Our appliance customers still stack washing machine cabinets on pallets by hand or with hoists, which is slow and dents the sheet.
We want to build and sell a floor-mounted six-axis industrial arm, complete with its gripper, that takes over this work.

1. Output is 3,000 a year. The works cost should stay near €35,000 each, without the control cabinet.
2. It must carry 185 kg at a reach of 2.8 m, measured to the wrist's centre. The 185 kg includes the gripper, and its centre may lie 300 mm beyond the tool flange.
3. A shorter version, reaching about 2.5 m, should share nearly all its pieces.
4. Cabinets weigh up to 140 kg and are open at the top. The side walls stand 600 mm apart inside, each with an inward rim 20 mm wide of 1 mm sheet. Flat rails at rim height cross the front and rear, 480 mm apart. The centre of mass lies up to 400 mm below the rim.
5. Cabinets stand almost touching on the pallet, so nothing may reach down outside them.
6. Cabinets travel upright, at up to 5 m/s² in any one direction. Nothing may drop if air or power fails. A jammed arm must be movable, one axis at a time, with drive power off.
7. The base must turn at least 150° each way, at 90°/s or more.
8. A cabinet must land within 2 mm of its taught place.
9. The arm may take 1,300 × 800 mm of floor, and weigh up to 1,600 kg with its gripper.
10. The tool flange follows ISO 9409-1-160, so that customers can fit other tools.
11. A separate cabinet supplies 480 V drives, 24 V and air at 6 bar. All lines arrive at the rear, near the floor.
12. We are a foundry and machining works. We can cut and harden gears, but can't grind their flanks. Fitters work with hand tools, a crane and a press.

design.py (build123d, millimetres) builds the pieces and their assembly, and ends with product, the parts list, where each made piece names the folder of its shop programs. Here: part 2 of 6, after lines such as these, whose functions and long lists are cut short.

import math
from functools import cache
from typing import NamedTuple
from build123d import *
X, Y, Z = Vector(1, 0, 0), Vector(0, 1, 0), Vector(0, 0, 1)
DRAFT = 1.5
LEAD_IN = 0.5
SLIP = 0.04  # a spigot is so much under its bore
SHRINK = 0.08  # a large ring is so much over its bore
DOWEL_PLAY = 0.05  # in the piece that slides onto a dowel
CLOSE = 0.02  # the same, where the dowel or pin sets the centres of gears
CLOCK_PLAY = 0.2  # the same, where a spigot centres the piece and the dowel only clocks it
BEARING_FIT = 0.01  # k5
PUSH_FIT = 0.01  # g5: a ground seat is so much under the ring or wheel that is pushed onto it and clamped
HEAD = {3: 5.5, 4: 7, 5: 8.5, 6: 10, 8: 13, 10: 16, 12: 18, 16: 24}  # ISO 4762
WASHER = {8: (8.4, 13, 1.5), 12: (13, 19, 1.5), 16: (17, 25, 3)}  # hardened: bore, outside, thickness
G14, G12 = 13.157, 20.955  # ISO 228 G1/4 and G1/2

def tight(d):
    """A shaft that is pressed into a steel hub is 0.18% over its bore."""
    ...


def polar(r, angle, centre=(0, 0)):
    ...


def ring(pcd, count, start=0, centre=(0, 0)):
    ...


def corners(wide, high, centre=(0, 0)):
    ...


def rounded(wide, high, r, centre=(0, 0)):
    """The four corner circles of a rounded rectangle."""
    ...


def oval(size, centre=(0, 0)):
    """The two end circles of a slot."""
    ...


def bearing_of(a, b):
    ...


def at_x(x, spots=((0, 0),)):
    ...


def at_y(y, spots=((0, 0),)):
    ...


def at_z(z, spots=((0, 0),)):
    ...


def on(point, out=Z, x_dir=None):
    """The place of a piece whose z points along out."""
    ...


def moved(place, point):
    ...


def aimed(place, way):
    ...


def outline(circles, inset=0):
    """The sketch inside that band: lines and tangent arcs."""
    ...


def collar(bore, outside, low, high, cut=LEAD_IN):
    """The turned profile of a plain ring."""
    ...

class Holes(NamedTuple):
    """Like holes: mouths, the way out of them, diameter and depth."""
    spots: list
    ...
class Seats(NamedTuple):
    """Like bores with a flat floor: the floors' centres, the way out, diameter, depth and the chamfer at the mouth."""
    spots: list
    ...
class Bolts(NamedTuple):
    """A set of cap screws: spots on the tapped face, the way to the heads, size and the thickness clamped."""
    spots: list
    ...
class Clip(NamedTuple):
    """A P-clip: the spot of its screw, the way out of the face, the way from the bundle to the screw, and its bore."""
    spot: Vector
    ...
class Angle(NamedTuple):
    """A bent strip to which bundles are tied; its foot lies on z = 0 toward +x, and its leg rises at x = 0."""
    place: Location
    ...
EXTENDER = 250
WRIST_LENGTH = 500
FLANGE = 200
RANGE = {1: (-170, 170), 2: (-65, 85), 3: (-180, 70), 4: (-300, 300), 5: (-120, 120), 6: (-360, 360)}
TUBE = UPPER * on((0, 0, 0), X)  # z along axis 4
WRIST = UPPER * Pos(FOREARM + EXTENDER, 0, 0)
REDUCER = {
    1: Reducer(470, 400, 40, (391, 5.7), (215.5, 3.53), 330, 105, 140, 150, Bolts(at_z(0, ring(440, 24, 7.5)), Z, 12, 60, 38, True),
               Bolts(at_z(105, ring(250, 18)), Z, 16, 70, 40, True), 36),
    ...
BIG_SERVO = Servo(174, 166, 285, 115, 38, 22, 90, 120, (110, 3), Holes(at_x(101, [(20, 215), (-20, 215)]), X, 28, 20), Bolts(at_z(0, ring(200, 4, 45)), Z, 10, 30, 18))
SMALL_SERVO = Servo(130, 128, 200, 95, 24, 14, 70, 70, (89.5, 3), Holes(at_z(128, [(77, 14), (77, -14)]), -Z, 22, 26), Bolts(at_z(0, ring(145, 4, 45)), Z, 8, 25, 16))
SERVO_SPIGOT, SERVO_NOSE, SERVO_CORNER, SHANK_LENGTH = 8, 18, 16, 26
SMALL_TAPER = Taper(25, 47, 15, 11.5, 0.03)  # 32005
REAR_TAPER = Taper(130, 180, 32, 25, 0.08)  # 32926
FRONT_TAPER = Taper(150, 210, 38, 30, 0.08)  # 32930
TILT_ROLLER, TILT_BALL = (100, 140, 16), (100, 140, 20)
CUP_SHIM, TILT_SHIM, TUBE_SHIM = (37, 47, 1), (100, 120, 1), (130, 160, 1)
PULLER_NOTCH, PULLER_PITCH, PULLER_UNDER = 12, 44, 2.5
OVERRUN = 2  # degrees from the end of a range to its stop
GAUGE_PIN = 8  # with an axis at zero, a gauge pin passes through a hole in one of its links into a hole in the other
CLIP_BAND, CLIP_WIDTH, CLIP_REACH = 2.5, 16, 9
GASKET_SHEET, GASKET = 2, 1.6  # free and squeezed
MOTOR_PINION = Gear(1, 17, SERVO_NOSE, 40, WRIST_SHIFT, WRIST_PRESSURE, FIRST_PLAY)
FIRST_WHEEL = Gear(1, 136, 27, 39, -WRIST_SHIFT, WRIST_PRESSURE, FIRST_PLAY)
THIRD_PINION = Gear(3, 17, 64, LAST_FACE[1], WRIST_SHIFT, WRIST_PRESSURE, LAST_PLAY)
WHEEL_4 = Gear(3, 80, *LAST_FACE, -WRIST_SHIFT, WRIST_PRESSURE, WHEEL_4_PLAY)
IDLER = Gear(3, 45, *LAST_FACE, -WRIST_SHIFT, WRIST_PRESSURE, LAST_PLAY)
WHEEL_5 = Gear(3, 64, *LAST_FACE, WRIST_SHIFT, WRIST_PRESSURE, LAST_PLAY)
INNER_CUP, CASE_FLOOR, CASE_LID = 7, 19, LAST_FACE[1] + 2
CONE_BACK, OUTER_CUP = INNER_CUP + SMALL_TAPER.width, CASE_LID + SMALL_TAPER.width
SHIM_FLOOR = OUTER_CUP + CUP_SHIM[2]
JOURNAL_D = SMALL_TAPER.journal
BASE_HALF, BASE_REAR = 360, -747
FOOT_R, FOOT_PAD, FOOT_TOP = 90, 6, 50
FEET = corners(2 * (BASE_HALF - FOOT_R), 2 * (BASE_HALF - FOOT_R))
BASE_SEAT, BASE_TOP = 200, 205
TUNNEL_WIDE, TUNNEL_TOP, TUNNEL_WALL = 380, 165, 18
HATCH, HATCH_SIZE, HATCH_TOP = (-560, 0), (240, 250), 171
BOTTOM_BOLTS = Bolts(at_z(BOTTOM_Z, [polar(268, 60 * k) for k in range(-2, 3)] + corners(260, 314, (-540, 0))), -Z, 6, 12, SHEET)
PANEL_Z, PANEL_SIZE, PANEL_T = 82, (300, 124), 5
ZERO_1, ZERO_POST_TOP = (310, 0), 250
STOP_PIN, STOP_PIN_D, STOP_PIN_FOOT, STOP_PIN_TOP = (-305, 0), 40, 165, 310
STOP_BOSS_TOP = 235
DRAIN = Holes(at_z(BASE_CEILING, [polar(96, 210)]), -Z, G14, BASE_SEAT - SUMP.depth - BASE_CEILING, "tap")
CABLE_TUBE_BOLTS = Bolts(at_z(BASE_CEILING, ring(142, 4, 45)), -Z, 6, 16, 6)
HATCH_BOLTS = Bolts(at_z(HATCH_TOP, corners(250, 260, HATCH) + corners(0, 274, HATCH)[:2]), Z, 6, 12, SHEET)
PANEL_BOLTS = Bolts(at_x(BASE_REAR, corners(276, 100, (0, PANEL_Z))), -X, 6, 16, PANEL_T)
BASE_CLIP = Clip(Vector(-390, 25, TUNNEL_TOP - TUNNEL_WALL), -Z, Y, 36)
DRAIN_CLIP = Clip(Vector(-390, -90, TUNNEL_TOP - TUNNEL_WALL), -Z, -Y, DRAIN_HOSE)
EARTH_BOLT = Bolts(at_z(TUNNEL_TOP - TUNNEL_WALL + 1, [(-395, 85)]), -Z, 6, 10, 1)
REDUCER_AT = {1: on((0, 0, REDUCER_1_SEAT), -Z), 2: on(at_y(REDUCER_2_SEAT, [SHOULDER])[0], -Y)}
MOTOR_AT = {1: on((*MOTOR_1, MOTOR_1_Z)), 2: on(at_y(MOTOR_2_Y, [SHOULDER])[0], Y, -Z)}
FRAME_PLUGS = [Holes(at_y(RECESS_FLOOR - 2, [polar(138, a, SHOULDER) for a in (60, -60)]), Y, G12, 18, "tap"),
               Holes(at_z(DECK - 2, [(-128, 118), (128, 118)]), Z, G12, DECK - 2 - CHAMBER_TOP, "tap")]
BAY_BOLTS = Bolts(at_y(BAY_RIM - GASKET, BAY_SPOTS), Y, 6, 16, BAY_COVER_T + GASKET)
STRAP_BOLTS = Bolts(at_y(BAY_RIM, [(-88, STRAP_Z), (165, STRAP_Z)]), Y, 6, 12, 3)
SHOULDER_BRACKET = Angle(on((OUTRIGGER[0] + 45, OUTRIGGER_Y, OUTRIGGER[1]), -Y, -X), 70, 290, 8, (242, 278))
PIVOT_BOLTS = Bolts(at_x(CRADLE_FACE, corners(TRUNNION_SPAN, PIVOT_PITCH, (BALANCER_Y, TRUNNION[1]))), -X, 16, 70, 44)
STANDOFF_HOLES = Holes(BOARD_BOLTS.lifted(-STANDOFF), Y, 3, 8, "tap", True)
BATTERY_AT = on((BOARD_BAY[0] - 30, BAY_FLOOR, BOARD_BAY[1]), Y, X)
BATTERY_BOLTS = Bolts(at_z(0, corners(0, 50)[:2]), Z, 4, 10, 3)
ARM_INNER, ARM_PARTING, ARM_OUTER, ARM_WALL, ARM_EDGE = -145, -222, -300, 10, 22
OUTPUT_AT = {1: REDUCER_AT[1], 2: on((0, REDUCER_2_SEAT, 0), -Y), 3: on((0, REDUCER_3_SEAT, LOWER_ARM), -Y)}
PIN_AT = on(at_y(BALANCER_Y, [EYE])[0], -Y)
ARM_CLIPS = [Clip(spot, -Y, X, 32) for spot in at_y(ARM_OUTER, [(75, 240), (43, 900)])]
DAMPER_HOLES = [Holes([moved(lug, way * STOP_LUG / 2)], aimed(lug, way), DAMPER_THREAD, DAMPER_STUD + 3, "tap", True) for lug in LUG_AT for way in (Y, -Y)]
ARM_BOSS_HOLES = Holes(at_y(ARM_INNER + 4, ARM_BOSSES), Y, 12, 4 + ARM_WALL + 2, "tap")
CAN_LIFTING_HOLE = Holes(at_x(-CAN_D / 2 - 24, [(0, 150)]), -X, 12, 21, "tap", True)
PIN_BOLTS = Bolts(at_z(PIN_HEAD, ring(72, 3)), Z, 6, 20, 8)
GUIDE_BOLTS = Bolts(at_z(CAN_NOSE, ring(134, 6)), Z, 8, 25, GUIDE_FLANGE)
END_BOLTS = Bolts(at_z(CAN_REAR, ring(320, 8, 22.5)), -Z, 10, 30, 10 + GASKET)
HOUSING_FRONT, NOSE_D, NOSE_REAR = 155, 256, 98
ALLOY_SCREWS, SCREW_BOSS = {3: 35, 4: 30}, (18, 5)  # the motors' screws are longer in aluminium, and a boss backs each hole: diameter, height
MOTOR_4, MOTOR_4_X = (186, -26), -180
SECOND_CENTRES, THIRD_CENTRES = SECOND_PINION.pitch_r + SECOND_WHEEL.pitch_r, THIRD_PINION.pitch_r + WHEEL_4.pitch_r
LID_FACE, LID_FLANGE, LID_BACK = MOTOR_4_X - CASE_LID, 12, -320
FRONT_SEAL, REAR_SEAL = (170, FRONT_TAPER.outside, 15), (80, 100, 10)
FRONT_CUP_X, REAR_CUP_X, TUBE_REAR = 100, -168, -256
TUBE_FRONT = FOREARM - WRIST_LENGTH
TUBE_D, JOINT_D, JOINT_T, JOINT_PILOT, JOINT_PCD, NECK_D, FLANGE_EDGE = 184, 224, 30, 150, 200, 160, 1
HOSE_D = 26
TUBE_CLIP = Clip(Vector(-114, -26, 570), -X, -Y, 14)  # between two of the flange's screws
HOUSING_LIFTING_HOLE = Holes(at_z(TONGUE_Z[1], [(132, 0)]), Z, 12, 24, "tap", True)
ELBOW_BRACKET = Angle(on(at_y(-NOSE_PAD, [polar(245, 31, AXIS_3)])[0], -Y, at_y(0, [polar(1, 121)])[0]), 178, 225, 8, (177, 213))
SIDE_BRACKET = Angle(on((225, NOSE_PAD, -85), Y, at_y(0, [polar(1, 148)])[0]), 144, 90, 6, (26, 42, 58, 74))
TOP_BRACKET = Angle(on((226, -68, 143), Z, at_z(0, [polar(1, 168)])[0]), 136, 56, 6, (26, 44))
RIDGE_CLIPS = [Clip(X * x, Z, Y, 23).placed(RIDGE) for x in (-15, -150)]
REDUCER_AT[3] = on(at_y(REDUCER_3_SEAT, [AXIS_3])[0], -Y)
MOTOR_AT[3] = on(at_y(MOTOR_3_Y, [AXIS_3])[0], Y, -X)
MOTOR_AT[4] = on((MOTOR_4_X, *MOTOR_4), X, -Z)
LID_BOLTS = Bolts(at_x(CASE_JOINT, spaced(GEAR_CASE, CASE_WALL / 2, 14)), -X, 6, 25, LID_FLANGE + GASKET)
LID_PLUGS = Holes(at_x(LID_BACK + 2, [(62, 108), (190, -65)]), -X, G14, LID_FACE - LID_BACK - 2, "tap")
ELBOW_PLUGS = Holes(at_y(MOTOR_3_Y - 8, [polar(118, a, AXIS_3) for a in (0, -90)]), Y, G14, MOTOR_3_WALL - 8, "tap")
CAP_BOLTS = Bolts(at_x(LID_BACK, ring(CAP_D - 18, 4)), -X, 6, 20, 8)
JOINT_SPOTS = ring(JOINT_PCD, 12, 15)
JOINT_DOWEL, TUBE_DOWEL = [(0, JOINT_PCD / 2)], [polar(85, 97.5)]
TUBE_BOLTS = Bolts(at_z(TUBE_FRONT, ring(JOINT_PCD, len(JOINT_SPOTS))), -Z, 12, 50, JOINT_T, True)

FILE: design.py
WRIST_BOLTS = TUBE_BOLTS._replace(spots=at_z(TUBE_FRONT + EXTENDER, JOINT_SPOTS))
SHORT_BOLTS = TUBE_BOLTS._replace(spots=at_z(TUBE_FRONT, JOINT_SPOTS))  # the short version has the wrist's screws here
DRIVER_HOLES = Holes(at_z(TUBE_FRONT, JOINT_SPOTS), -Z, 14, JOINT_T)  # a straight driver reaches the wrist's screws through the rear flange
TUBE_PILOT = Seats(at_z(TUBE_FRONT - 6), Z, JOINT_PILOT, 6)
TUBE_DOWEL_HOLE = Holes(at_z(TUBE_FRONT, TUBE_DOWEL), Z, 10, 14, "ream", True)
EXTENDER_FRONT, EXTENDER_BORE = TUBE_FRONT + EXTENDER, 136
EXTENDER_DOWEL_HOLES = [Holes(TUBE_DOWEL_HOLE.spots, -Z, 10 + CLOCK_PLAY, 12, "ream", True), Holes(at_z(EXTENDER_FRONT, JOINT_DOWEL), Z, 10, 12, "ream", True)]
# A pad on the extender's neck carries the socket and the union at which the tool's hose parts from the arm
NECK_PAD, COUPLING_LONG = Vector(-NECK_D / 2 - 4, 0, TUBE_FRONT + 110), 40
NECK_CLIPS = [Clip(NECK_PAD + Y * way * 8, -X, -Y * way, TUBE_CLIP.d) for way in (1, -1)]
COUPLING_AT = [on(moved(clip.place, Z * (clip.d / 2 + CLIP_BAND)) - Z * COUPLING_LONG / 2, Z) for clip in NECK_CLIPS]
WHEEL_4_BOLTS = Bolts(at_z(TUBE_REAR, ring(106, 12)), -Z, 10, 40, 21)
WHEEL_4_DOWEL_HOLES = Holes(at_z(TUBE_REAR, ring(106, 2, 15)), Z, 8 + CLOCK_PLAY, 10, "ream", True)
SHANK_DOWEL_HOLES = WHEEL_4_DOWEL_HOLES._replace(out=-Z, d=8, depth=12)
WHEEL_4_RING = (82, 3)  # keeps the oil from the harness
TUBE_WHEEL = WHEEL_4._replace(low=MOTOR_4_X - WHEEL_4.high, high=MOTOR_4_X - WHEEL_4.low)
WHEEL_4_PROFILE = [(66, LID_FACE - 20, 2), (REAR_SEAL[0], LID_FACE - 20, 1.5), (REAR_SEAL[0], TUBE_WHEEL.low), *TUBE_WHEEL.blank,
                   (REAR_TAPER.bore, TUBE_WHEEL.high, LEAD_IN), (REAR_TAPER.bore, TUBE_REAR), (66, TUBE_REAR, 2)]
TUBE_SHANK = [(REAR_TAPER.bore - PUSH_FIT, TUBE_REAR, 1), (REAR_TAPER.bore - PUSH_FIT, REAR_CUP_X + 8), (133, REAR_CUP_X + 8), (136, REAR_CUP_X + 18), (136, FRONT_CUP_X - 20), (146, FRONT_CUP_X - 4),
              (FRONT_TAPER.journal, FRONT_CUP_X - 4, 1), (FRONT_TAPER.journal, FRONT_CUP_X + FRONT_TAPER.width),
              (FRONT_SEAL[0], FRONT_CUP_X + FRONT_TAPER.width, 1.5), (FRONT_SEAL[0], HOUSING_FRONT + 4), (174, HOUSING_FRONT + 4), (TUBE_D, HOUSING_FRONT + 11)]
PRELOAD_SLEEVE = collar(REAR_TAPER.bore, 144, TUBE_WHEEL.high + TUBE_SHIM[2], REAR_CUP_X - REAR_TAPER.width)

# ---------------------------------------------------------------- wrist
MOTOR_5_Y = 51
IDLER_LINES = (172.5, 204.5)  # from the wheel to the idler, and on to the pinion
IDLER_SPOT = polar(WHEEL_5.pitch_r + IDLER.pitch_r, IDLER_LINES[0])
SHAFT_5B = polar(IDLER.pitch_r + THIRD_PINION.pitch_r, IDLER_LINES[1], IDLER_SPOT)
SHAFT_5A = polar(SECOND_CENTRES, 154, SHAFT_5B)
MOTOR_5 = polar(MOTOR_PINION.pitch_r + FIRST_WHEEL.pitch_r, 195, SHAFT_5A)
FORK_SIDE, FORK_WALL = [(0, 0, 118), (-394, 0, 104)], 15
FORK_FACE, FORK_GAP, FORK_FLOOR, FORK_BOSS = 124, 105, 116, 88
FORK_THROAT = [(200, -200, 10), (200, 200, 10), (-235, 200, 10), (-195, 62, -18), (-195, -62, -18), (-235, -200, 10)]
GEAR_COVER_TOP, CABLE_COVER_TOP = 184, 166
TILT_BEARING_Y, FORK_HUB, MOTOR_ROOM = 94, (192, 164), 4  # the last lies between the flange of motor 5 and the cored wall
ROLLER_BACK = TILT_BEARING_Y + TILT_ROLLER[2]
MOTOR_AT[5] = on(at_y(MOTOR_5_Y, [MOTOR_5])[0], -Y, X)
TUBE_IN_WRIST = WRIST.inverse() * TUBE
TILT_SEAL = (115, 130, 5)  # narrower than DIN 3760, so ordered to size
RETAINER_D, RETAINER_T, RETAINER_NIP, BALL_FLOAT = 168, 8, 0.2, 2  # the retainer stands off the fork by its nip, and so clamps the outer ring
RETAINER = collar(TILT_SEAL[1], RETAINER_D, ROLLER_BACK, ROLLER_BACK + RETAINER_T)
RETAINER_BOLTS = Bolts(at_z(ROLLER_BACK - RETAINER_NIP, ring(153, 12)), Z, 5, 12, 3 + RETAINER_NIP)
RETAINER_RECESS = Seats(at_y(ROLLER_BACK - RETAINER_NIP), Y, RETAINER_D + 1, FORK_FLOOR - ROLLER_BACK + RETAINER_NIP, 0)
TILT_BEARING_SEATS = [Seats(at_y(TILT_BEARING_Y), Y, TILT_ROLLER[1], TILT_ROLLER[2] - RETAINER_NIP),
                      Seats(at_y(BALL_FLOAT - TILT_BEARING_Y), -Y, TILT_BALL[1], FORK_FLOOR - TILT_BEARING_Y + BALL_FLOAT)]
FORK_BORES = [Seats([seat.out * FORK_BOSS], seat.out, TILT_SEAL[1], seat.spots[0].length - FORK_BOSS) for seat in TILT_BEARING_SEATS]
FORK_CUP_SEATS = Seats(at_y(MOTOR_5_Y + INNER_CUP, [SHAFT_5A, SHAFT_5B]), Y, SMALL_TAPER.seat, CASE_FLOOR - INNER_CUP)
COVER_CUP_SEATS = Seats(at_y(MOTOR_5_Y + SHIM_FLOOR, [SHAFT_5A, SHAFT_5B]), -Y, SMALL_TAPER.alloy_seat, SHIM_FLOOR - CASE_LID - 1)
AXLE_LOW, AXLE_HIGH, SHIM = 46, OUTER_CUP - 1, (25, 35, 2)
# The axle's ends lie off its middle, so that turning it by ten degrees takes 0.045 out of both meshes. It is turned until
# 0.02 is left at the tightest place of the travel. A screw then clamps its end to the floor of its seat, which retaining compound seals
AXLE_END, AXLE_THROW = 22, 1
AXLE_AT = on(at_y(MOTOR_5_Y, [IDLER_SPOT])[0], Y, -at_y(0, [polar(1, sum(IDLER_LINES) / 2)])[0])
AXLE_SHOULDERS = (IDLER.low - SHIM[2] + 0.5, CASE_LID - 0.5)
AXLE = [(0, AXLE_SHOULDERS[0]), (JOURNAL_D, AXLE_SHOULDERS[0], 0.3), (JOURNAL_D, AXLE_SHOULDERS[1], 0.3), (0, AXLE_SHOULDERS[1])]
AXLE_ENDS = [(0, AXLE_LOW), (AXLE_END - CLOSE, AXLE_LOW, 1), (AXLE_END - CLOSE, AXLE_HIGH, 1), (0, AXLE_HIGH)]
AXLE_HOLE = Holes(at_y(AXLE_END / 2, [(AXLE_THROW, AXLE_HIGH - 5)]), Y, 4, AXLE_END)  # for a tommy bar
WHEEL_WALL = 82
AXLE_BOLT = Bolts(at_z(AXLE_LOW, [(AXLE_THROW, 0)]), -Z, 8, 30, MOTOR_5_Y + AXLE_LOW - WHEEL_WALL)
IDLER_CUPS = (IDLER.low + SMALL_TAPER.width, IDLER.high - SMALL_TAPER.width)
IDLER_PROFILE = [(SMALL_TAPER.seat, IDLER.low, LEAD_IN), *IDLER.blank, (SMALL_TAPER.seat, IDLER.high, LEAD_IN), (SMALL_TAPER.seat, IDLER_CUPS[1]),
                 (39, IDLER_CUPS[1]), (39, IDLER_CUPS[0]), (SMALL_TAPER.seat, IDLER_CUPS[0])]
FORK_AXLE_SEAT = Seats([moved(AXLE_AT, (AXLE_THROW, 0, AXLE_LOW))], Y, AXLE_END, IDLER.low - SHIM[2] - AXLE_LOW)
COVER_AXLE_SEAT = Seats([moved(AXLE_AT, (AXLE_THROW, 0, OUTER_CUP))], -Y, AXLE_END + CLOSE, OUTER_CUP - CASE_LID)
COVER_SPOTS = [(x, s * z) for x, z in ((102, 42), (20, 108), (-110, 106), (-230, 102), (-355, 97), (-476, 50)) for s in (1, -1)]
COVER_DOWELS = [(-50, 109), (-290, -100)]
GEAR_COVER_BOLTS = Bolts(at_y(FORK_FACE, COVER_SPOTS), Y, 6, 25, 15)
CABLE_COVER_BOLTS = Bolts(at_y(-FORK_FACE, COVER_SPOTS), -Y, 6, 25, 15)
WRIST_PLUGS = Holes(at_y(GEAR_COVER_TOP - 4, [(-122, 38), (-122, -32)]), Y, G14, GEAR_COVER_TOP - 5 - MOTOR_5_Y - CASE_LID, "tap")
FORK_PILOT = Seats(at_x(6 - WRIST_LENGTH), -X, JOINT_PILOT, 6)
FORK_DOWEL_HOLES = Holes(at_y(FORK_FACE, COVER_DOWELS), Y, 8, 12, "ream", True)
COVER_DOWEL_HOLES = Holes(at_y(FORK_FACE + GASKET, COVER_DOWELS), -Y, 8 + CLOSE, 11, "ream", True)
FORK_JOINT_DOWEL_HOLE = Holes(at_x(-WRIST_LENGTH, JOINT_DOWEL), -X, 10 + CLOCK_PLAY, 14, "ream", True)
# A block on the tilt body meets a damper at each end of axis 5, and a lug of the fork backs the damper
STRIKER_HALF, STRIKER_R, TILT_DAMPER, TILT_LUG = 55, 119, (40, 20, 15), 25  # damper: length, thickness, height
TILT_DAMPER_AT = [Rot(0, way * (RANGE[5][1] + OVERRUN), 0) * on((STRIKER_R, -FORK_GAP, -way * (STRIKER_HALF + TILT_DAMPER[1] / 2)), Y, X * way) for way in (1, -1)]  # y points to the lug
TILT_DAMPER_THREAD = Holes(at_z(0), -Z, 6, 12, "tap")
TILT_DAMPER_BOLTS = Bolts([place.position for place in TILT_DAMPER_AT], -Y, TILT_DAMPER_THREAD.d, 20, FORK_FLOOR - FORK_GAP)
ZERO_5_R = 110
FORK_ZERO = Holes(at_y(-FORK_FACE, [(ZERO_5_R, 0)]), -Y, GAUGE_PIN, FORK_FACE - FORK_GAP, "ream")
COVER_POCKETS = [[(0, 0, 80), (-30, 0, 70)], [(-395, 0, 42), (-425, 0, 38)]]
WRIST_BRACKET = Angle(on((-272, 45, 58), -Y, -Z), 60, 68, 4, (33, 57))  # beside motor 5, under the cable cover
BRANCH_CLIP = Clip(Vector(-150, -FORK_FLOOR, 15), -Y, Z, 12)
MAST_T, MAST_GAP, SPACER_D = 8, 72, 24  # the swivel and the hose's small loop swing between the mast and the cover
MAST_ROOTS = [(-195, -35), (-150, -35)]
CLIP_PAD = 11  # the cover's thickness at its rim and its threads; it stays 6 off the back of motor 5
COVER_CLIP = Clip(Vector(-410, -CABLE_COVER_TOP, 58), -Y, at_y(0, [polar(1, -60)])[0], HOSE_D)
LOOP_CLIP, CABLE_COVER_WALL = Clip(Vector(0, -CABLE_COVER_TOP, -72), -Y, at_y(0, [polar(1, 76)])[0], HOSE_D), 8
MAST_CLIP = Clip(Vector(-118, -CABLE_COVER_TOP - MAST_GAP - MAST_T, 214), -Y, at_y(0, [polar(1, -95)])[0], HOSE_D)
MAST_SIDE = [*((*root, 14) for root in MAST_ROOTS), (-106, 112, 10), (-103, 167, 10), (-96, 188, -10), (MAST_CLIP.spot.X, MAST_CLIP.spot.Z + 4, 12), (-140, 188, -10),
             (-156, 167, 10), (-167, 140, 10)]
MAST_SPACER = [(0, 0), (SPACER_D, 0, LEAD_IN), (SPACER_D, MAST_GAP, LEAD_IN), (0, MAST_GAP)]
MAST_SPACER_HOLE = Holes(at_z(MAST_GAP), Z, 7, MAST_GAP)
MAST_BOLTS = Bolts(at_y(-CABLE_COVER_TOP, MAST_ROOTS), -Y, 6, 90, MAST_GAP + MAST_T)

TILT_D, TILT_REAR, TILT_CHEEK, TILT_SEAT, TILT_CAP_END = 172, -62, 86.5, 83, -158
REDUCER_6_SEAT, TILT_BELL = 140, 204
TILT_ZERO = Holes(at_y(-TILT_BELL / 2, [(0, ZERO_5_R)]), -Y, GAUGE_PIN, GAUGE_PIN, "ream", True)
REDUCER_AT[6] = Pos(0, 0, REDUCER_6_SEAT)
OUTPUT_AT[6] = Pos(0, 0, REDUCER_6_SEAT - FLANGE)
STATOR_6, STATOR_6_Z, ROTOR_6_BORE = (60, 100, 60), 14, 32  # bore, outside, stack
BALL_BEARING, SHAFT_SEAL = (20, 47, 14), (20, 35, 7)  # 6204
FRONT_BALL_Z, REAR_BALL_Z = 84, -66
DISC_SPRING, DISC_SPRING_Z = (30.5, 46.5, 0.6), REAR_BALL_Z - 1  # 1.5 high when free, it preloads both ball bearings
SHIELD_PILOT, SHIELD_BACK = 114, -74
BRAKE_6, RESOLVER_6 = (14, 84, 40), (12, 52, 20)  # bore, outside, length
RESOLVER_ROTOR = 30
RESOLVER_Z = SHIELD_BACK - BRAKE_6[2]
TILT_BORES = [Seats(at_z(STATOR_6_Z - 10), -Z, SHIELD_PILOT, STATOR_6_Z - 10 - TILT_REAR), Seats(at_z(STATOR_6_Z + STATOR_6[2]), -Z, STATOR_6[1] - SHRINK, STATOR_6[2] + 10),
              Seats(at_z(FRONT_BALL_Z), -Z, 94, 10, 0), Seats(at_z(FRONT_BALL_Z + BALL_BEARING[2]), -Z, BALL_BEARING[1], BALL_BEARING[2]),
              Seats(at_z(107), -Z, SHAFT_SEAL[1], 9)]
CHEEK_SEATS = [Seats([way * TILT_SEAT], way, TILT_ROLLER[0], TILT_CHEEK - TILT_SEAT) for way in (Y, -Y)]
HUB_D = TILT_ROLLER[0] - PUSH_FIT
WIRE_PORT = Holes(at_y(-TILT_SEAT, [(0, -8)]), -Y, 20, TILT_SEAT - 56, "tap")
TILT_PLUG = Holes(at_x(-TILT_BELL / 2 + 3, [(0, 110)]), -X, G14, 16, "tap")
TILT_SPIGOT_SEAT = Seats(at_z(107), Z, REDUCER[6].spigot, REDUCER_6_SEAT - 107, 1)
CHEEK_AT = [on((0, 0, 0), way) for way in (Y, -Y)]
WHEEL_5_BOLTS = Bolts(at_z(TILT_SEAT, ring(78, 12)), Z, 10, 70, 55)
WHEEL_5_DOWEL_HOLES = Holes(at_z(TILT_SEAT, ring(48, 2)), -Z, 10 + 2 * DOWEL_PLAY, 12, "ream", True)
CHEEK_DOWEL_HOLES = WHEEL_5_DOWEL_HOLES._replace(out=Z, d=10, depth=14).placed(CHEEK_AT[0])
WHEEL_5_RING = (104, 2)  # in the cheek, under the seal's sleeve
SEAL_SLEEVE = [(TILT_ROLLER[0], TILT_CHEEK, LEAD_IN), (TILT_SEAL[0], TILT_CHEEK, 1), (TILT_SEAL[0], TILT_BEARING_Y, 1.2), (TILT_ROLLER[0], TILT_BEARING_Y, 1)]
TILT_WHEEL = WHEEL_5._replace(low=MOTOR_5_Y + WHEEL_5.low, high=MOTOR_5_Y + WHEEL_5.high)
WHEEL_5_PROFILE = [(26, TILT_SEAT, LEAD_IN), (HUB_D, TILT_SEAT, LEAD_IN), (HUB_D, ROLLER_BACK + TILT_SHIM[2]), (112, ROLLER_BACK + TILT_SHIM[2]), (112, TILT_WHEEL.low),
                   *TILT_WHEEL.blank, (156, TILT_WHEEL.high), (146, TILT_SEAT + WHEEL_5_BOLTS.grip), (26, TILT_SEAT + WHEEL_5_BOLTS.grip, LEAD_IN)]
JOURNAL_BOLTS = Bolts(at_z(TILT_SEAT, ring(80, 6)), Z, 8, 45, 30)
JOURNAL_BACK, BALL_SEAT_D = TILT_BEARING_Y + TILT_BALL[2], TILT_BALL[0] + 2 * BEARING_FIT
JOURNAL = [(58, TILT_SEAT, LEAD_IN), (HUB_D, TILT_SEAT, LEAD_IN), (HUB_D, TILT_BEARING_Y), (BALL_SEAT_D, TILT_BEARING_Y), (BALL_SEAT_D, JOURNAL_BACK), (108, JOURNAL_BACK),
           (108, JOURNAL_BACK + 7, 1), (58, JOURNAL_BACK + 7, 2)]
SHIELD = [(26, SHIELD_BACK), (TILT_D, SHIELD_BACK, LEAD_IN), (TILT_D, TILT_REAR, LEAD_IN), (SHIELD_PILOT - SLIP, TILT_REAR), (SHIELD_PILOT - SLIP, TILT_REAR + 4, LEAD_IN),
          (62, TILT_REAR + 4), (62, REAR_BALL_Z + BALL_BEARING[2], 1), (BALL_BEARING[1], REAR_BALL_Z + BALL_BEARING[2], LEAD_IN), (BALL_BEARING[1], DISC_SPRING_Z), (26, DISC_SPRING_Z)]
SHIELD_PORTS = Holes(at_z(SHIELD_BACK, ring(98, 2)), -Z, 12, TILT_REAR + 4 - SHIELD_BACK)  # for the brake's and the resolver's cable
SHAFT_6_TIP = 108
ROTOR_SHAFT = [(0, RESOLVER_Z - RESOLVER_6[2]), (tight(RESOLVER_6[0]), RESOLVER_Z - RESOLVER_6[2], LEAD_IN), (tight(RESOLVER_6[0]), RESOLVER_Z),
               (tight(BRAKE_6[0]), RESOLVER_Z, LEAD_IN), (tight(BRAKE_6[0]), SHIELD_BACK - 1), (BALL_BEARING[0] + BEARING_FIT, SHIELD_BACK - 1, LEAD_IN),
               (BALL_BEARING[0] + BEARING_FIT, REAR_BALL_Z + BALL_BEARING[2]), (26, REAR_BALL_Z + BALL_BEARING[2]), (26, -50), (ROTOR_6_BORE - 1, -50),
               (ROTOR_6_BORE - 1, STATOR_6_Z), (tight(ROTOR_6_BORE), STATOR_6_Z, 0.3), (tight(ROTOR_6_BORE), STATOR_6_Z + STATOR_6[2]), (35, STATOR_6_Z + STATOR_6[2]),
               (35, 80), (26, 80), (26, FRONT_BALL_Z), (BALL_BEARING[0] + BEARING_FIT, FRONT_BALL_Z), (BALL_BEARING[0] + BEARING_FIT, SHAFT_6_TIP, 1), (0, SHAFT_6_TIP)]
SHAFT_6_BORE = Holes(at_z(SHAFT_6_TIP), Z, 10, 22, "ream", True)
TILT_CAP_BOLTS = Bolts(at_z(TILT_REAR, ring(152, 4, 45)), -Z, 6, 30, 20)
BRAKE_BOLTS = Bolts(at_z(SHIELD_BACK, ring(72, 3, 60)), -Z, 4, 50, BRAKE_6[2])
RESOLVER_BOLTS = Bolts(at_z(RESOLVER_Z, ring(62, 2, 90)), -Z, 4, 10, 3)
SHIELD_BOLTS = Bolts(at_z(TILT_REAR, ring(136, 4, 22.5)), -Z, 5, 20, TILT_REAR - SHIELD_BACK)
SHIELD_DOWEL_HOLE = Holes(at_z(TILT_REAR, [(0, 68)]), -Z, 8, 10, "ream", True)  # keeps the resolver's angle to the stator
SHIELD_CLOCK_HOLE = SHIELD_DOWEL_HOLE._replace(out=Z, d=SHIELD_DOWEL_HOLE.d + 2 * DOWEL_PLAY, depth=SHIELD_BOLTS.grip, blind=False)
SHIELD_HOLES = [SHIELD_PORTS, SHIELD_CLOCK_HOLE, SHIELD_BOLTS.clear(), TILT_CAP_BOLTS.clear(SHIELD_BOLTS.grip), BRAKE_BOLTS.tapped(SHIELD_PORTS.depth)]
SHIELD_SEAT = Seats(at_z(REAR_BALL_Z), Z, *BALL_BEARING[1:])

# tool flange to ISO 9409-1-160-11-M12
DISC_T, DISC_SEAT = 22, REDUCER_6_SEAT + REDUCER[6].output_z - FLANGE
TOOL_RECESS, TOOL_SPOTS = 100, ring(160, 12)
TOOL_DISC = [(0, DISC_SEAT), (REDUCER[6].output, DISC_SEAT), (REDUCER[6].output, -DISC_T, LEAD_IN), (200, -DISC_T, 1), (200, 0, 1), (TOOL_RECESS, 0, 1), (TOOL_RECESS, -8), (0, -8)]
SWIVEL_T, ADAPTER_T = 40, 24
TOOL_BOLTS = Bolts(at_z(0, TOOL_SPOTS[1:]), Z, 12, 80, SWIVEL_T + ADAPTER_T)
TOOL_DOWEL_HOLE = Holes(at_z(0, TOOL_SPOTS[:1]), Z, 12, 12, "ream", True)
TOOL_SEATS = [Seats(at_z(DISC_SEAT), -Z, REDUCER[6].output, DISC_SEAT + DISC_T), Seats(at_z(TOOL_DISC[-1][1]), Z, TOOL_RECESS, -TOOL_DISC[-1][1], 1)]
DISC_ZERO = Holes(at_y(-TOOL_DISC[3][0] / 2, [(0, -DISC_T / 2)]), -Y, GAUGE_PIN, GAUGE_PIN, "ream", True)  # for a second pin on the gauge of axis 5

# ---------------------------------------------------------------- gripper: z points away from the flange, the jaws slide along x
# A bought swivel takes air and signals across axis 6, so that the hose follows axis 5 alone. Its hub repeats the tool flange, and a stay holds its housing
SWIVEL_AT, SWIVEL_D, SWIVEL_BORE, SWIVEL_RIM = Pos(0, 0, FLANGE), 216, 180, (190, 4)
SWIVEL_BOX, SWIVEL_SHELF = ((16, 70), (-80, -110), (5, 30)), (24, 30)
SWIVEL_INLETS = Holes(at_y(SWIVEL_BOX[1][1] - 10, [(56, 16), (30, 16)]), -Y, 15, 11)
SWIVEL_OUTLETS = Holes(at_z(SWIVEL_T + 6, ring(40, 2, -30)), Z, 15, 15)
SWIVEL_CLIP = Clip(Vector(-58, -214, SWIVEL_SHELF[0]), -Z, at_z(0, [polar(1, -78)])[0], HOSE_D)  # it leans the loop away from the fork
STAY_X, STAY_T, STAY_PAD, STAY_ZS = 105, 3, (40, 18), (109, FLANGE + SWIVEL_T / 2)
STAY_BOLTS = [Bolts(at_x(STAY_X, [(-12, z), (12, z)]), X, 5, 10, STAY_T) for z in STAY_ZS]
SWIVEL_THREADS = [STAY_BOLTS[1].placed(SWIVEL_AT.inverse()).tapped(), SWIVEL_CLIP.bolts.tapped(SWIVEL_SHELF[1] - SWIVEL_SHELF[0])]
ADAPTER, POST, POST_TOP, POST_END = 220, 50, TOOL_BOLTS.grip, 160
ADAPTER_SEAT = Seats(at_z(SWIVEL_T + 5), -Z, TOOL_RECESS, 5)
ADAPTER_PORT = Seats(at_z(POST_TOP), -Z, 84, ADAPTER_T - ADAPTER_SEAT.depth, 0)  # round the swivel's outlets
CENTRING_RING = collar(ADAPTER_PORT.d, TOOL_RECESS - SLIP, -8, 4.8, 1)
ADAPTER_DOWEL_HOLE = Holes(at_z(SWIVEL_T, TOOL_SPOTS[:1]), -Z, TOOL_DOWEL_HOLE.d, ADAPTER_T, "ream")
POST_SPOTS = corners(ADAPTER - POST, ADAPTER - POST)
DECK_SIDE, DECK_T = rounded(600, 400, 20), 15
DECK_UNDER = POST_END + DECK_T
CHANNEL, BEAM_LENGTH = (100, 40, 6), 880  # width, depth, wall
RAIL_SPOTS, RAIL, RAIL_HEIGHT = corners(420, 180), (180, 20, 17.5), 30  # size 20 profile rail
CARRIAGE_X, CARRIAGE, CARRIAGE_HOLES = 205, (77.5, 44), Holes(at_z(RAIL_HEIGHT, corners(36, 32)), Z, 5, 7, "tap")
JAW_X, JAW_T, JAW_WIDE, JAW_END = 255, 15, 240, 400
SLIDE_TOP, SLIDE_LENGTH = DECK_UNDER + RAIL_HEIGHT, 85
JAW_TRAVEL = (-10, 40)
# The jaws enter the cabinet's open top and spread, so that a hook on each lies under the inward rim of a side wall and carries it
CABINET_KG, CABINET_INSIDE, CABINET_RIM = 140, 600, 20  # rated mass, width between the side walls, and width of each rim
HOOK, HOOK_WIDE = (80, 30, 8), 200  # an angle: web, toe, wall
PAD_SIZE, PAD_T = (25, HOOK_WIDE), 10  # it lies on the toe under the rim, and stands out over the toe's tip to meet the wall
JAW_GRIP = CABINET_INSIDE / 2 - JAW_X - PAD_SIZE[0]
CYLINDER_X, CYLINDER_Z, CYLINDER_BODY, CYLINDER_LENGTH, CYLINDER_BORE, CYLINDER_ROD = 72, 256, 65.5, 95, 50, 16  # ISO 21287, 50 x 50
CYLINDER_ROD_END, AIR_PISTON = CYLINDER_LENGTH + 8 - JAW_TRAVEL[0], (24, 38)
CYLINDER_ROD_THREAD = Holes(at_z(CYLINDER_ROD_END), Z, 10, 16, "tap")
LOCK_VALVE = (20, 14)  # width, height; it lies on both ports, and shuts the air in when the supply fails
CYLINDER_PORTS = Holes(at_y(CYLINDER_BODY / 2 + LOCK_VALVE[1] + 8, [(0, 12), (0, CYLINDER_LENGTH - 12)]), Y, 12, 8)
# The front switch sees its piston where a cabinet stops the jaws, and loses it if they spread into nothing; the rear one sees the hooks drawn in
SENSOR_SIZE, SENSOR_AT = (6, 28, 5), [on((0, -CYLINDER_BODY / 2, sum(AIR_PISTON) / 2 + travel), -Y, way) for travel, way in ((JAW_GRIP, X), (JAW_TRAVEL[0], -X))]
MOUNT_T, MOUNT_WIDE, MOUNT_END = 20, 70, 290
REST_Y, REST_PITCH, REST_END, REST_FOOT = 240, 50, 396, (60, 100, 6)
REST_PAD_T, HOOK_GAP = 10, 5  # it lands on the cabinet's top
TOE_TOP = REST_END + REST_FOOT[2] + REST_PAD_T + HOOK_GAP + PAD_T
SHOE, SHOE_WIDE = (70, 20, 6), 224  # an angle: legs, wall. The short leg ends before the hook's web
SHOE_SOLE, SOLE_T = JAW_END + SHOE[2], 4  # a rubber sole lies over the cabinet's rim, and keeps it on the hook
RIB_END = SHOE_SOLE - SHOE[0] - 1
POST_TOP_BOLTS = Bolts(at_z(POST_TOP, POST_SPOTS), -Z, 10, 35, ADAPTER_T - 10)
POST_FOOT_BOLTS = Bolts(at_z(POST_END, POST_SPOTS), Z, 10, 35, DECK_T)

POST_HOLES = [bolts._replace(spots=at_z(bolts.spots[0].Z)).tapped() for bolts in (POST_TOP_BOLTS, POST_FOOT_BOLTS)]
BEAM_AT, RIB_AT = on((0, 0, DECK_UNDER), Z, Y), on((JAW_X + JAW_T, 0, (SLIDE_TOP + RIB_END) / 2), X, Z)
SHOE_AT, HOOK_AT = on((JAW_X + JAW_T + SHOE[2], 0, SHOE_SOLE), -X, Y), on((JAW_X - HOOK[2], 0, TOE_TOP + HOOK[2]), X, -Y)
BEAM_BOLTS = Bolts(at_z(DECK_UNDER, corners(60, 200)), Z, 8, 20, CHANNEL[2])
RAIL_AT = [Pos(x, y, DECK_UNDER) for x, y in RAIL_SPOTS]
RAIL_BOLTS = Bolts(at_z(0, [(u, 0) for u in (-60, 0, 60)]), Z, 5, 20, 9)
REST_SPOTS = [(0, s * REST_Y + u * REST_PITCH / 2) for s in (1, -1) for u in (1, -1)]
REST_TOP_BOLTS = Bolts(at_z(DECK_UNDER + CHANNEL[2], REST_SPOTS), -Z, 8, 20, CHANNEL[2])
REST_FOOT_BOLTS = Bolts(at_z(REST_END, REST_SPOTS), Z, 8, 20, REST_FOOT[2])
REST_ROD = [(0, DECK_UNDER + CHANNEL[2]), (18, DECK_UNDER + CHANNEL[2], LEAD_IN), (18, REST_END, LEAD_IN), (0, REST_END)]
REST_ROD_HOLES = [bolts._replace(spots=at_z(bolts.spots[0].Z)).tapped() for bolts in (REST_TOP_BOLTS, REST_FOOT_BOLTS)]
# each of these stands once on each side
SIDES = [Location(), Rot(0, 0, 180)]
MOUNT_BOLTS = Bolts(at_z(DECK_UNDER, corners(0, 44, (CYLINDER_X - MOUNT_T / 2, 0))[:2]), -Z, 8, 30, DECK_T)
CYLINDER_AT = on((CYLINDER_X, 0, CYLINDER_Z), X, -Z)
CYLINDER_BOLTS = Bolts(at_z(0, corners(46.5, 46.5)), -Z, 8, 30, MOUNT_T)
SLIDE_BOLTS = Bolts(at_z(SLIDE_TOP, [(CARRIAGE_X + p.X, y + p.Y) for _, y in RAIL_SPOTS[:2] for p in CARRIAGE_HOLES.spots]), Z, 5, 20, JAW_T)
JAW_BOLTS = Bolts(at_x(JAW_X, [(y, SLIDE_TOP + JAW_T / 2) for y in (-108, -88, -68, 68, 88, 108)]), X, 8, 30, JAW_T)
RIB_BOLTS = Bolts(at_x(JAW_X + JAW_T, corners(64, 84, (0, RIB_AT.position.Z))), X, 8, 20, CHANNEL[2])
LINK_BOLT = Bolts(at_z(JAW_X - CYLINDER_X), Z, 10, 35, JAW_T + CHANNEL[2])
SHOE_BOLTS = Bolts(at_x(JAW_X + JAW_T, corners(150, 32, (0, JAW_END - 34))), X, 8, 20, SHOE[2])
HOOK_BOLTS = Bolts(at_x(JAW_X, [(y, JAW_END - 20) for y in (-50, 0, 50)]), -X, 8, 20, HOOK[2])
LINK = [(0, CYLINDER_ROD_END - 14), (10, CYLINDER_ROD_END - 14, 1), (10, CYLINDER_ROD_END - 3), (7.8, CYLINDER_ROD_END - 3), (7.8, CYLINDER_ROD_END),
        (18, CYLINDER_ROD_END, LEAD_IN), (18, JAW_X - CYLINDER_X, LEAD_IN), (0, JAW_X - CYLINDER_X)]
LINK_HOLE = Holes(at_z(CYLINDER_ROD_END + 20, [(9, 0)]), X, 5, 18)  # for a tommy bar
# A rocker and two tie bars keep the jaws equally far from the middle; the rocker stands square at half travel
ROCKER_R, ROCKER_HUB, TIE_WIDE, TIE_T, TIE_Z = RAIL_SPOTS[1][1], 32, 20, 8, SLIDE_TOP + JAW_T
ROCKER_AT = Rot(0, 0, -90 - math.degrees(math.asin(sum(JAW_TRAVEL) / 2 / ROCKER_R)))
TIE_PIN, TIE_BUSH = (10, 10, 8, 13), (12, 18, 1)  # shoulder and its length, thread and its length; outside, flange and its thickness
TIE_LIFT = WASHER[TIE_PIN[2]][2] + 0.5  # from the face that carries a pin to the bar that turns on it
TIE_ENDS = [moved(ROCKER_AT, (ROCKER_R, 0, TIE_Z)), Vector(CARRIAGE_X, -ROCKER_R, TIE_Z)]
TIE_AT, TIE_LENGTH = on(TIE_ENDS[0], Z, TIE_ENDS[1] - TIE_ENDS[0]), round((TIE_ENDS[1] - TIE_ENDS[0]).length)
TIE_EYES = Holes(at_z(TIE_LIFT + TIE_T, [(0, 0), (TIE_LENGTH, 0)]), Z, TIE_BUSH[0], TIE_T, "ream")
ROCKER_EYE, ROCKER_THREADS = TIE_EYES._replace(spots=at_z(TIE_Z)), Holes(at_z(TIE_Z, ring(2 * ROCKER_R, 2)), Z, TIE_PIN[2], TIE_T, "tap")
SLIDE_THREAD = Holes(TIE_ENDS[1:], Z, TIE_PIN[2], JAW_T, "tap")
ROCKER_BOLT = Bolts(at_z(DECK_UNDER + CHANNEL[2]), -Z, TIE_PIN[2], 35, DECK_T + CHANNEL[2])
ROCKER_POST_THREAD = Holes(at_z(z := TIE_Z - TIE_T - TIE_LIFT), Z, TIE_PIN[2], z - ROCKER_BOLT.spots[0].Z, "tap")
ROCKER_POST = [(0, ROCKER_BOLT.spots[0].Z), (40, ROCKER_BOLT.spots[0].Z, LEAD_IN), (40, z, 8), (0, z)]
VALVE_SIZE, VALVE_AT = (170, 76, 95), on((-185, 95, POST_END), -Z, Y)
BOX_SIZE, BOX_AT = (160, 120, 125), [on((x, y, POST_END), -Z, -X) for x, y in ((0, -175), (-45, 188))]
VALVE_BOLTS = Bolts(at_z(0, corners(VALVE_SIZE[0] + 16, 0)[1:3]), Z, 6, 16, 6)
BOX_BOLTS = Bolts(at_z(0, corners(BOX_SIZE[0] + 16, 0)[1:3]), Z, 6, 16, 6)
BOX_SOCKETS = Holes(at_x(-BOX_SIZE[0] / 2 - 12, [(20, 35), (-20, 35), (0, 70)]), -X, 15, 13)
VALVE_INLETS = Holes(at_x(-VALVE_SIZE[0] / 2 - 12, [(20, 40), (-20, 40)]), -X, 16, 13)
VALVE_OUTLETS = Holes(at_x(-VALVE_SIZE[0] / 2 - 12, [(y, 18) for y in (-27, -13, 13, 27)]), -X, 12, 13)
# The regulator sets the jaws' force; its two hoses hang under the beam in one white wrap.
REGULATOR_AT, REGULATOR, REGULATOR_HEAD = on((-28, -288, DECK_UNDER), -Z, -X), (40, 140), (54, 104)
REGULATOR_BOLTS = Bolts(at_z(0, corners(0, 58)[:2]), Z, 6, 12, 6)
REGULATOR_PORTS = Holes(at_x(REGULATOR[0] / 2, [(y, REGULATOR_HEAD[0] + 11) for y in (10, -10)]), X, G14, 10, "tap")
ELBOW_SPOUT = Holes(at_x(20, [(0, 15)]), X, 14, 20)
AIR_CLIP = Clip(Vector(-CHANNEL[0] / 2, -322, DECK_UNDER + 24), -X, -Y, 16)
DECK_PORTS = Holes(at_z(DECK_UNDER, [*ring(200, 2), (-118, -172)]), Z, 30, DECK_T)  # for hoses and sensor leads
LEAD_CLIPS = [Clip(Vector(0, 55, POST_END), -Z, Y, 7), Clip(Vector(130, -58, POST_END), -Z, -Y, 7)]
PAIR_CLIPS = [Clip(Vector(-35, 14, POST_END), -Z, Y, 10), Clip(Vector(-125, -64, POST_END), -Z, -Y, 10)]


# ---------------------------------------------------------------- features
def broken(profile):
    """(radius, height) points of a turned profile (diameter, height, chamfer)."""
    points = [Vector(p[0] / 2, p[1]) for p in profile]
    out = []
    for k, (point, given) in enumerate(zip(points, profile)):
        cut = given[2] if len(given) > 2 else 0
        out += [point + (points[(k + way) % len(points)] - point).normalized() * cut for way in (-1, 1)] if cut else [point]
    return [(p.X, p.Y) for p in out]


def spin(sketch, axis, mode):
    radial = on(axis.position, axis.direction).x_axis.direction
    revolve(Plane(axis.position, radial, radial.cross(axis.direction)) * sketch, axis, mode=mode)


def turned(profile, axis=Axis.Z, mode=Mode.ADD):
    """Revolves (diameter, height, chamfer) points."""
    spin(Face(Wire.make_polygon(broken(profile))), axis, mode)


def domed(profile, axis=Axis.Z, mode=Mode.ADD):
    """Revolves (diameter, height, corner radius) points."""
    sketch = Face(Wire.make_polygon([(p[0] / 2, p[1]) for p in profile]))
    for d, height, radius in (p for p in profile if len(p) > 2):
        sketch = sketch.fillet_2d(radius, [sketch.vertices().sort_by_distance((d / 2, height))[0]])
    spin(sketch, axis, mode)


def boss(d, low, high, axis=Axis.Z, mode=Mode.ADD, draft=0.0):
    """A round that narrows from low to high by its draft."""
    turned([(0, low), (d, low), (d - 2 * abs(high - low) * math.tan(math.radians(draft)), high), (0, high)], axis, mode)


def sleeve(bore, outside, low, high, mode=Mode.ADD):
    turned(collar(bore, outside, low, high, 0), mode=mode)


def hexagon(flats, low, high, mode=Mode.ADD):
    extrude(Face(Wire.make_polygon(at_z(low, ring(flats / math.cos(math.pi / 6), 6)))), high - low, Z, mode=mode)


def pad(plane, circles, depth, edge=0, inset=0, mode=Mode.ADD, draft=DRAFT):
    """Extrudes an outline with draft and rounds its far edge."""
    near = plane * outline(circles, inset)
    far = plane.offset(depth) * outline(circles, inset + abs(depth) * math.tan(math.radians(draft)))
    solid = Solid.make_loft([near.outer_wire(), far.outer_wire()], True) if draft else Solid.extrude(near, plane.z_dir * depth)
    if edge:
        solid = solid.fillet(edge, solid.faces().sort_by(Axis(plane.origin, plane.z_dir * depth))[-1].edges())
    add(solid, mode=mode)


def blend(builder, radius):
    """Fillets the edges where the last feature meets the body."""
    fillet(builder.edges(Select.NEW), radius)


def block(xs, ys, zs, place=Location(), mode=Mode.ADD):
    low = [min(span) for span in (xs, ys, zs)]
    add(place * Solid.make_box(*(abs(b - a) for a, b in (xs, ys, zs)), Plane(low)), mode=mode)


def drill(*groups):
    """Cuts holes; a blind one ends in the drill's point, and a reamed one has a lead-in."""
    cutters = []
    for holes in groups:
        mouth = [(holes.d + 2 * LEAD_IN, 0), (holes.d, -LEAD_IN)] if holes.kind == "ream" else [(holes.d, 0)]
        full = holes.drilled if holes.kind == "ream" else holes.depth
        end = [(holes.drill, -full), (holes.drill, -holes.drilled), (0, -holes.drilled - holes.point * holes.drill)] if holes.blind else [(0, -full)]
        with BuildPart() as cutter:
            turned(list(dict.fromkeys([(0, 0), *mouth, (holes.d, -full), *end])))
        cutters += [on(spot, holes.out) * cutter.part for spot in holes.spots]
    add(cutters, mode=Mode.SUBTRACT)


def bore(*groups):
    for seats in groups:
        mouth = [(seats.d, seats.depth - seats.lead), (seats.d + 2 * seats.lead, seats.depth)] if seats.lead else [(seats.d, seats.depth)]
        with BuildPart() as cutter:
            turned([(0, 0), (seats.d, 0), *mouth, (0, seats.depth)])
        add([on(spot, seats.out) * cutter.part for spot in seats.spots], mode=Mode.SUBTRACT)


def niches(bolts, middles):
    """Cast recesses for screw heads, each open on the side away from its middle."""
    for seat, middle in zip(bolts.lifted(bolts.grip), middles):
        away = seat - middle - bolts.out * (seat - middle).dot(bolts.out)
        pad(Plane(seat, away, bolts.out), [(u, 0, HEAD[bolts.d] / 2 + 0.6) for u in (0, 20)], 80, mode=Mode.SUBTRACT, draft=-DRAFT)


def gland_of(o_ring):
    """Diameters and depth of a groove that squeezes the cord by a fifth, and is three quarters full."""
    hole, cord = o_ring
    return hole, hole + 8 * cord / 3, 0.8 * cord


def face_groove(o_ring, z, axis=Axis.Z):
    inner, outer, deep = gland_of(o_ring)
    turned(collar(inner, outer, z - deep, z, 0), axis, Mode.SUBTRACT)


def spot_faces(holes, d, depth=2):
    return Seats(holes.spots, holes.out, d, depth, 0)


def plug_faces(holes, depth=2):
    return spot_faces(holes, 30 if holes.d == G12 else 21, depth)


def spigot_seat(n):
    """The bore for a reducer's case."""
    unit, place = REDUCER[n], REDUCER_AT[n]
    return Seats([moved(place, -Z * (unit.spigot_length + 1))], aimed(place, Z), unit.spigot, unit.spigot_length + 1, 1)


def servo(n):
    return BIG_SERVO if n < 4 else SMALL_SERVO


def motor_seat(n):
    """The bore for a motor's spigot."""
    return Seats([moved(MOTOR_AT[n], -Z * (SERVO_SPIGOT + 1))], aimed(MOTOR_AT[n], Z), servo(n).spigot, SERVO_SPIGOT + 1, 1)


def motor_bolts(n):
    bolts = servo(n).bolts.placed(MOTOR_AT[n])
    return bolts._replace(length=ALLOY_SCREWS.get(n, bolts.length))


def case_bolts(n):
    return REDUCER[n].case_bolts.placed(REDUCER_AT[n])


def output_bolts(n):
    return REDUCER[n].output_bolts.placed(OUTPUT_AT[n])


def relief(seats):
    """The step in a blind cup seat that frees the bearing's cone."""
    return Seats([p - seats.out for p in seats.spots], seats.out, 36, 1, 0)


def puller_notches(seats):
    """Two notches beside a blind cup seat, by which a puller's claws get behind the shim."""
    spots = [moved(on(spot, seats.out), p) for spot in seats.spots for p in at_z(-PULLER_UNDER, ring(PULLER_PITCH, 2))]
    return Seats(spots, seats.out, PULLER_NOTCH, seats.depth + PULLER_UNDER, 0)


def keyseat(key, wheel, shaft):
    """The floor of a key's seat in its shaft, and the key's outline."""
    return Plane.YZ.offset(shaft / 2 - key[3]), oval((key[0], key[2]), (0, (wheel.low + wheel.high) / 2))


def teeth(gear):
    """Cuts the involute gaps of a gear; a tooth stands on +x."""
    pressure = math.radians(gear.pressure)
    base, root = gear.pitch_r * math.cos(pressure), gear.tip / 2 - 2.25 * gear.module
    start, end = max(base, root), gear.tip / 2 + 0.2
    thick = gear.module * (math.pi / 2 + 2 * gear.shift * math.tan(pressure)) - gear.backlash

    def flank(r, way):
        roll = math.acos(min(base / r, 1))
        half = thick / (2 * gear.pitch_r) + math.tan(pressure) - pressure - math.tan(roll) + roll
        return polar(r, way * (180 / gear.teeth - math.degrees(half)))

    with BuildSketch() as gap:
        with BuildLine():
            for way in (1, -1):
                Spline(*(flank(start + (end - start) * (k / 6) ** 1.5, way) for k in range(7)))
                if root < base:
                    Line(flank(root, way), flank(base, way))
            Line(flank(root, 1), flank(root, -1))
            Polyline(flank(end, 1), (end + 1, 0), flank(end, -1))
        make_face()
    cutter = Solid.extrude(gap.face(), Z * (gear.high - gear.low))
    add([Pos(0, 0, gear.low) * Rot(0, 0, 360 * (k + 0.5) / gear.teeth) * cutter for k in range(gear.teeth)], mode=Mode.SUBTRACT)


TAPPED = {
    "Base": [*(bolts.tapped() for bolts in (CABLE_TUBE_BOLTS, HATCH_BOLTS, BOTTOM_BOLTS, PANEL_BOLTS, BASE_CLIP.bolts, DRAIN_CLIP.bolts, EARTH_BOLT)), DRAIN],
    "Frame": [*(bolts(n).tapped() for n in (1, 2) for bolts in (case_bolts, motor_bolts)), *FRAME_PLUGS, BAY_BOLTS.tapped(), STRAP_BOLTS.tapped(),
              SHOULDER_BRACKET.bolts.tapped(), PIVOT_BOLTS.tapped(), STANDOFF_HOLES, BATTERY_BOLTS.placed(BATTERY_AT).tapped()],
    "Lower arm": [*DAMPER_HOLES, ARM_BOSS_HOLES, PIN_BOLTS.placed(PIN_AT).tapped(), *(clip.bolts.tapped(ARM_WALL + 1) for clip in ARM_CLIPS)],
    "Balancer housing": [GUIDE_BOLTS.tapped(), END_BOLTS.tapped(), CAN_LIFTING_HOLE],
    "Arm housing": [case_bolts(3).tapped(), motor_bolts(3).tapped(), motor_bolts(4).tapped()._replace(depth=16), LID_BOLTS.tapped(), ELBOW_PLUGS, HOUSING_LIFTING_HOLE,
                    *(holder.bolts.tapped() for holder in (ELBOW_BRACKET, SIDE_BRACKET, TOP_BRACKET, *RIDGE_CLIPS))],
    "Gear case lid": [LID_PLUGS, CAP_BOLTS.tapped()],
    "Forearm tube": [WHEEL_4_BOLTS.tapped(), TUBE_CLIP.bolts.tapped()],
    "Extender": [TUBE_BOLTS.tapped(JOINT_T), *(clip.bolts.tapped() for clip in NECK_CLIPS)],
    "Wrist fork": [WRIST_BOLTS.placed(TUBE_IN_WRIST).tapped(), motor_bolts(5).tapped(), GEAR_COVER_BOLTS.tapped(), CABLE_COVER_BOLTS.tapped(),
                   RETAINER_BOLTS.placed(CHEEK_AT[0]).tapped(), WRIST_BRACKET.bolts.tapped(), BRANCH_CLIP.bolts.tapped(FORK_FLOOR - FORK_GAP)],
    "Wrist gear cover": [WRIST_PLUGS],
    "Wrist cable cover": [MAST_BOLTS.tapped(CLIP_PAD), COVER_CLIP.bolts.tapped(CLIP_PAD), LOOP_CLIP.bolts.tapped(CABLE_COVER_WALL)],
    "Tilt body": [case_bolts(6).tapped(), WHEEL_5_BOLTS.placed(CHEEK_AT[0]).tapped(), JOURNAL_BOLTS.placed(CHEEK_AT[1]).tapped(), TILT_CAP_BOLTS.tapped(), TILT_PLUG,
                  SHIELD_BOLTS.tapped(), WIRE_PORT, STAY_BOLTS[0].tapped()],
    "Gripper deck": [bolts.tapped(DECK_T) for bolts in (BEAM_BOLTS, *(RAIL_BOLTS.placed(place) for place in RAIL_AT))]
                    + [bolts.tapped(DECK_T).from_behind for bolts in (VALVE_BOLTS.placed(VALVE_AT), *(BOX_BOLTS.placed(place) for place in BOX_AT),
                                                                      *(clip.bolts for clip in LEAD_CLIPS + PAIR_CLIPS))],
    "Gripper beam": [bolts.tapped(CHANNEL[2]) for bolts in (REGULATOR_BOLTS.placed(REGULATOR_AT), AIR_CLIP.bolts)],
}


# ---------------------------------------------------------------- castings: the outer body with its stock, the cored room, the machined piece
def base_skin(stock=0):
    sole = Plane.XY.offset(FOOT_PAD)
    with BuildPart() as skin:
        pad(sole, [(*p, FOOT_R) for p in FEET], FOOT_TOP - FOOT_PAD, 10)
        domed([(0, 30), (660, 30), (590, FOOT_TOP + 8), (400, 172, 30), (394, BASE_TOP + stock), (0, BASE_TOP + stock)])
        blend(skin, 20)
        pad(sole, rounded(600, TUNNEL_WIDE, 30, (BASE_REAR + 304, 0)), TUNNEL_TOP - FOOT_PAD, 20)
        blend(skin, 10)
        pad(Plane.XY.offset(TUNNEL_TOP - 1), rounded(*HATCH_SIZE, 12, HATCH), HATCH_TOP - TUNNEL_TOP + 1 + stock, inset=-24)
        pad(Plane.YZ.offset(BASE_REAR + 15), rounded(*PANEL_SIZE, 12, (0, PANEL_Z)), -15 - stock, draft=0)
        boss(90, TUNNEL_TOP - 10, STOP_BOSS_TOP, Axis((*STOP_PIN, 0), Z), draft=5)
        blend(skin, 10)
        boss(52, FOOT_TOP - 10, ZERO_POST_TOP, Axis((*ZERO_1, 0), Z), draft=3)
        for foot in FEET:
            boss(160, FOOT_PAD, -stock, Axis((*foot, 0), Z), draft=5)
            rib = Rot(0, 0, bearing_of((0, 0), foot))
            loft([rib * Pos(0, 0, z) * outline([(0, 0, r), (reach, 0, r)]) for z, reach, r in ((FOOT_TOP - 5, 430, 13), (185, 180, 8))], ruled=True)
    return skin.part
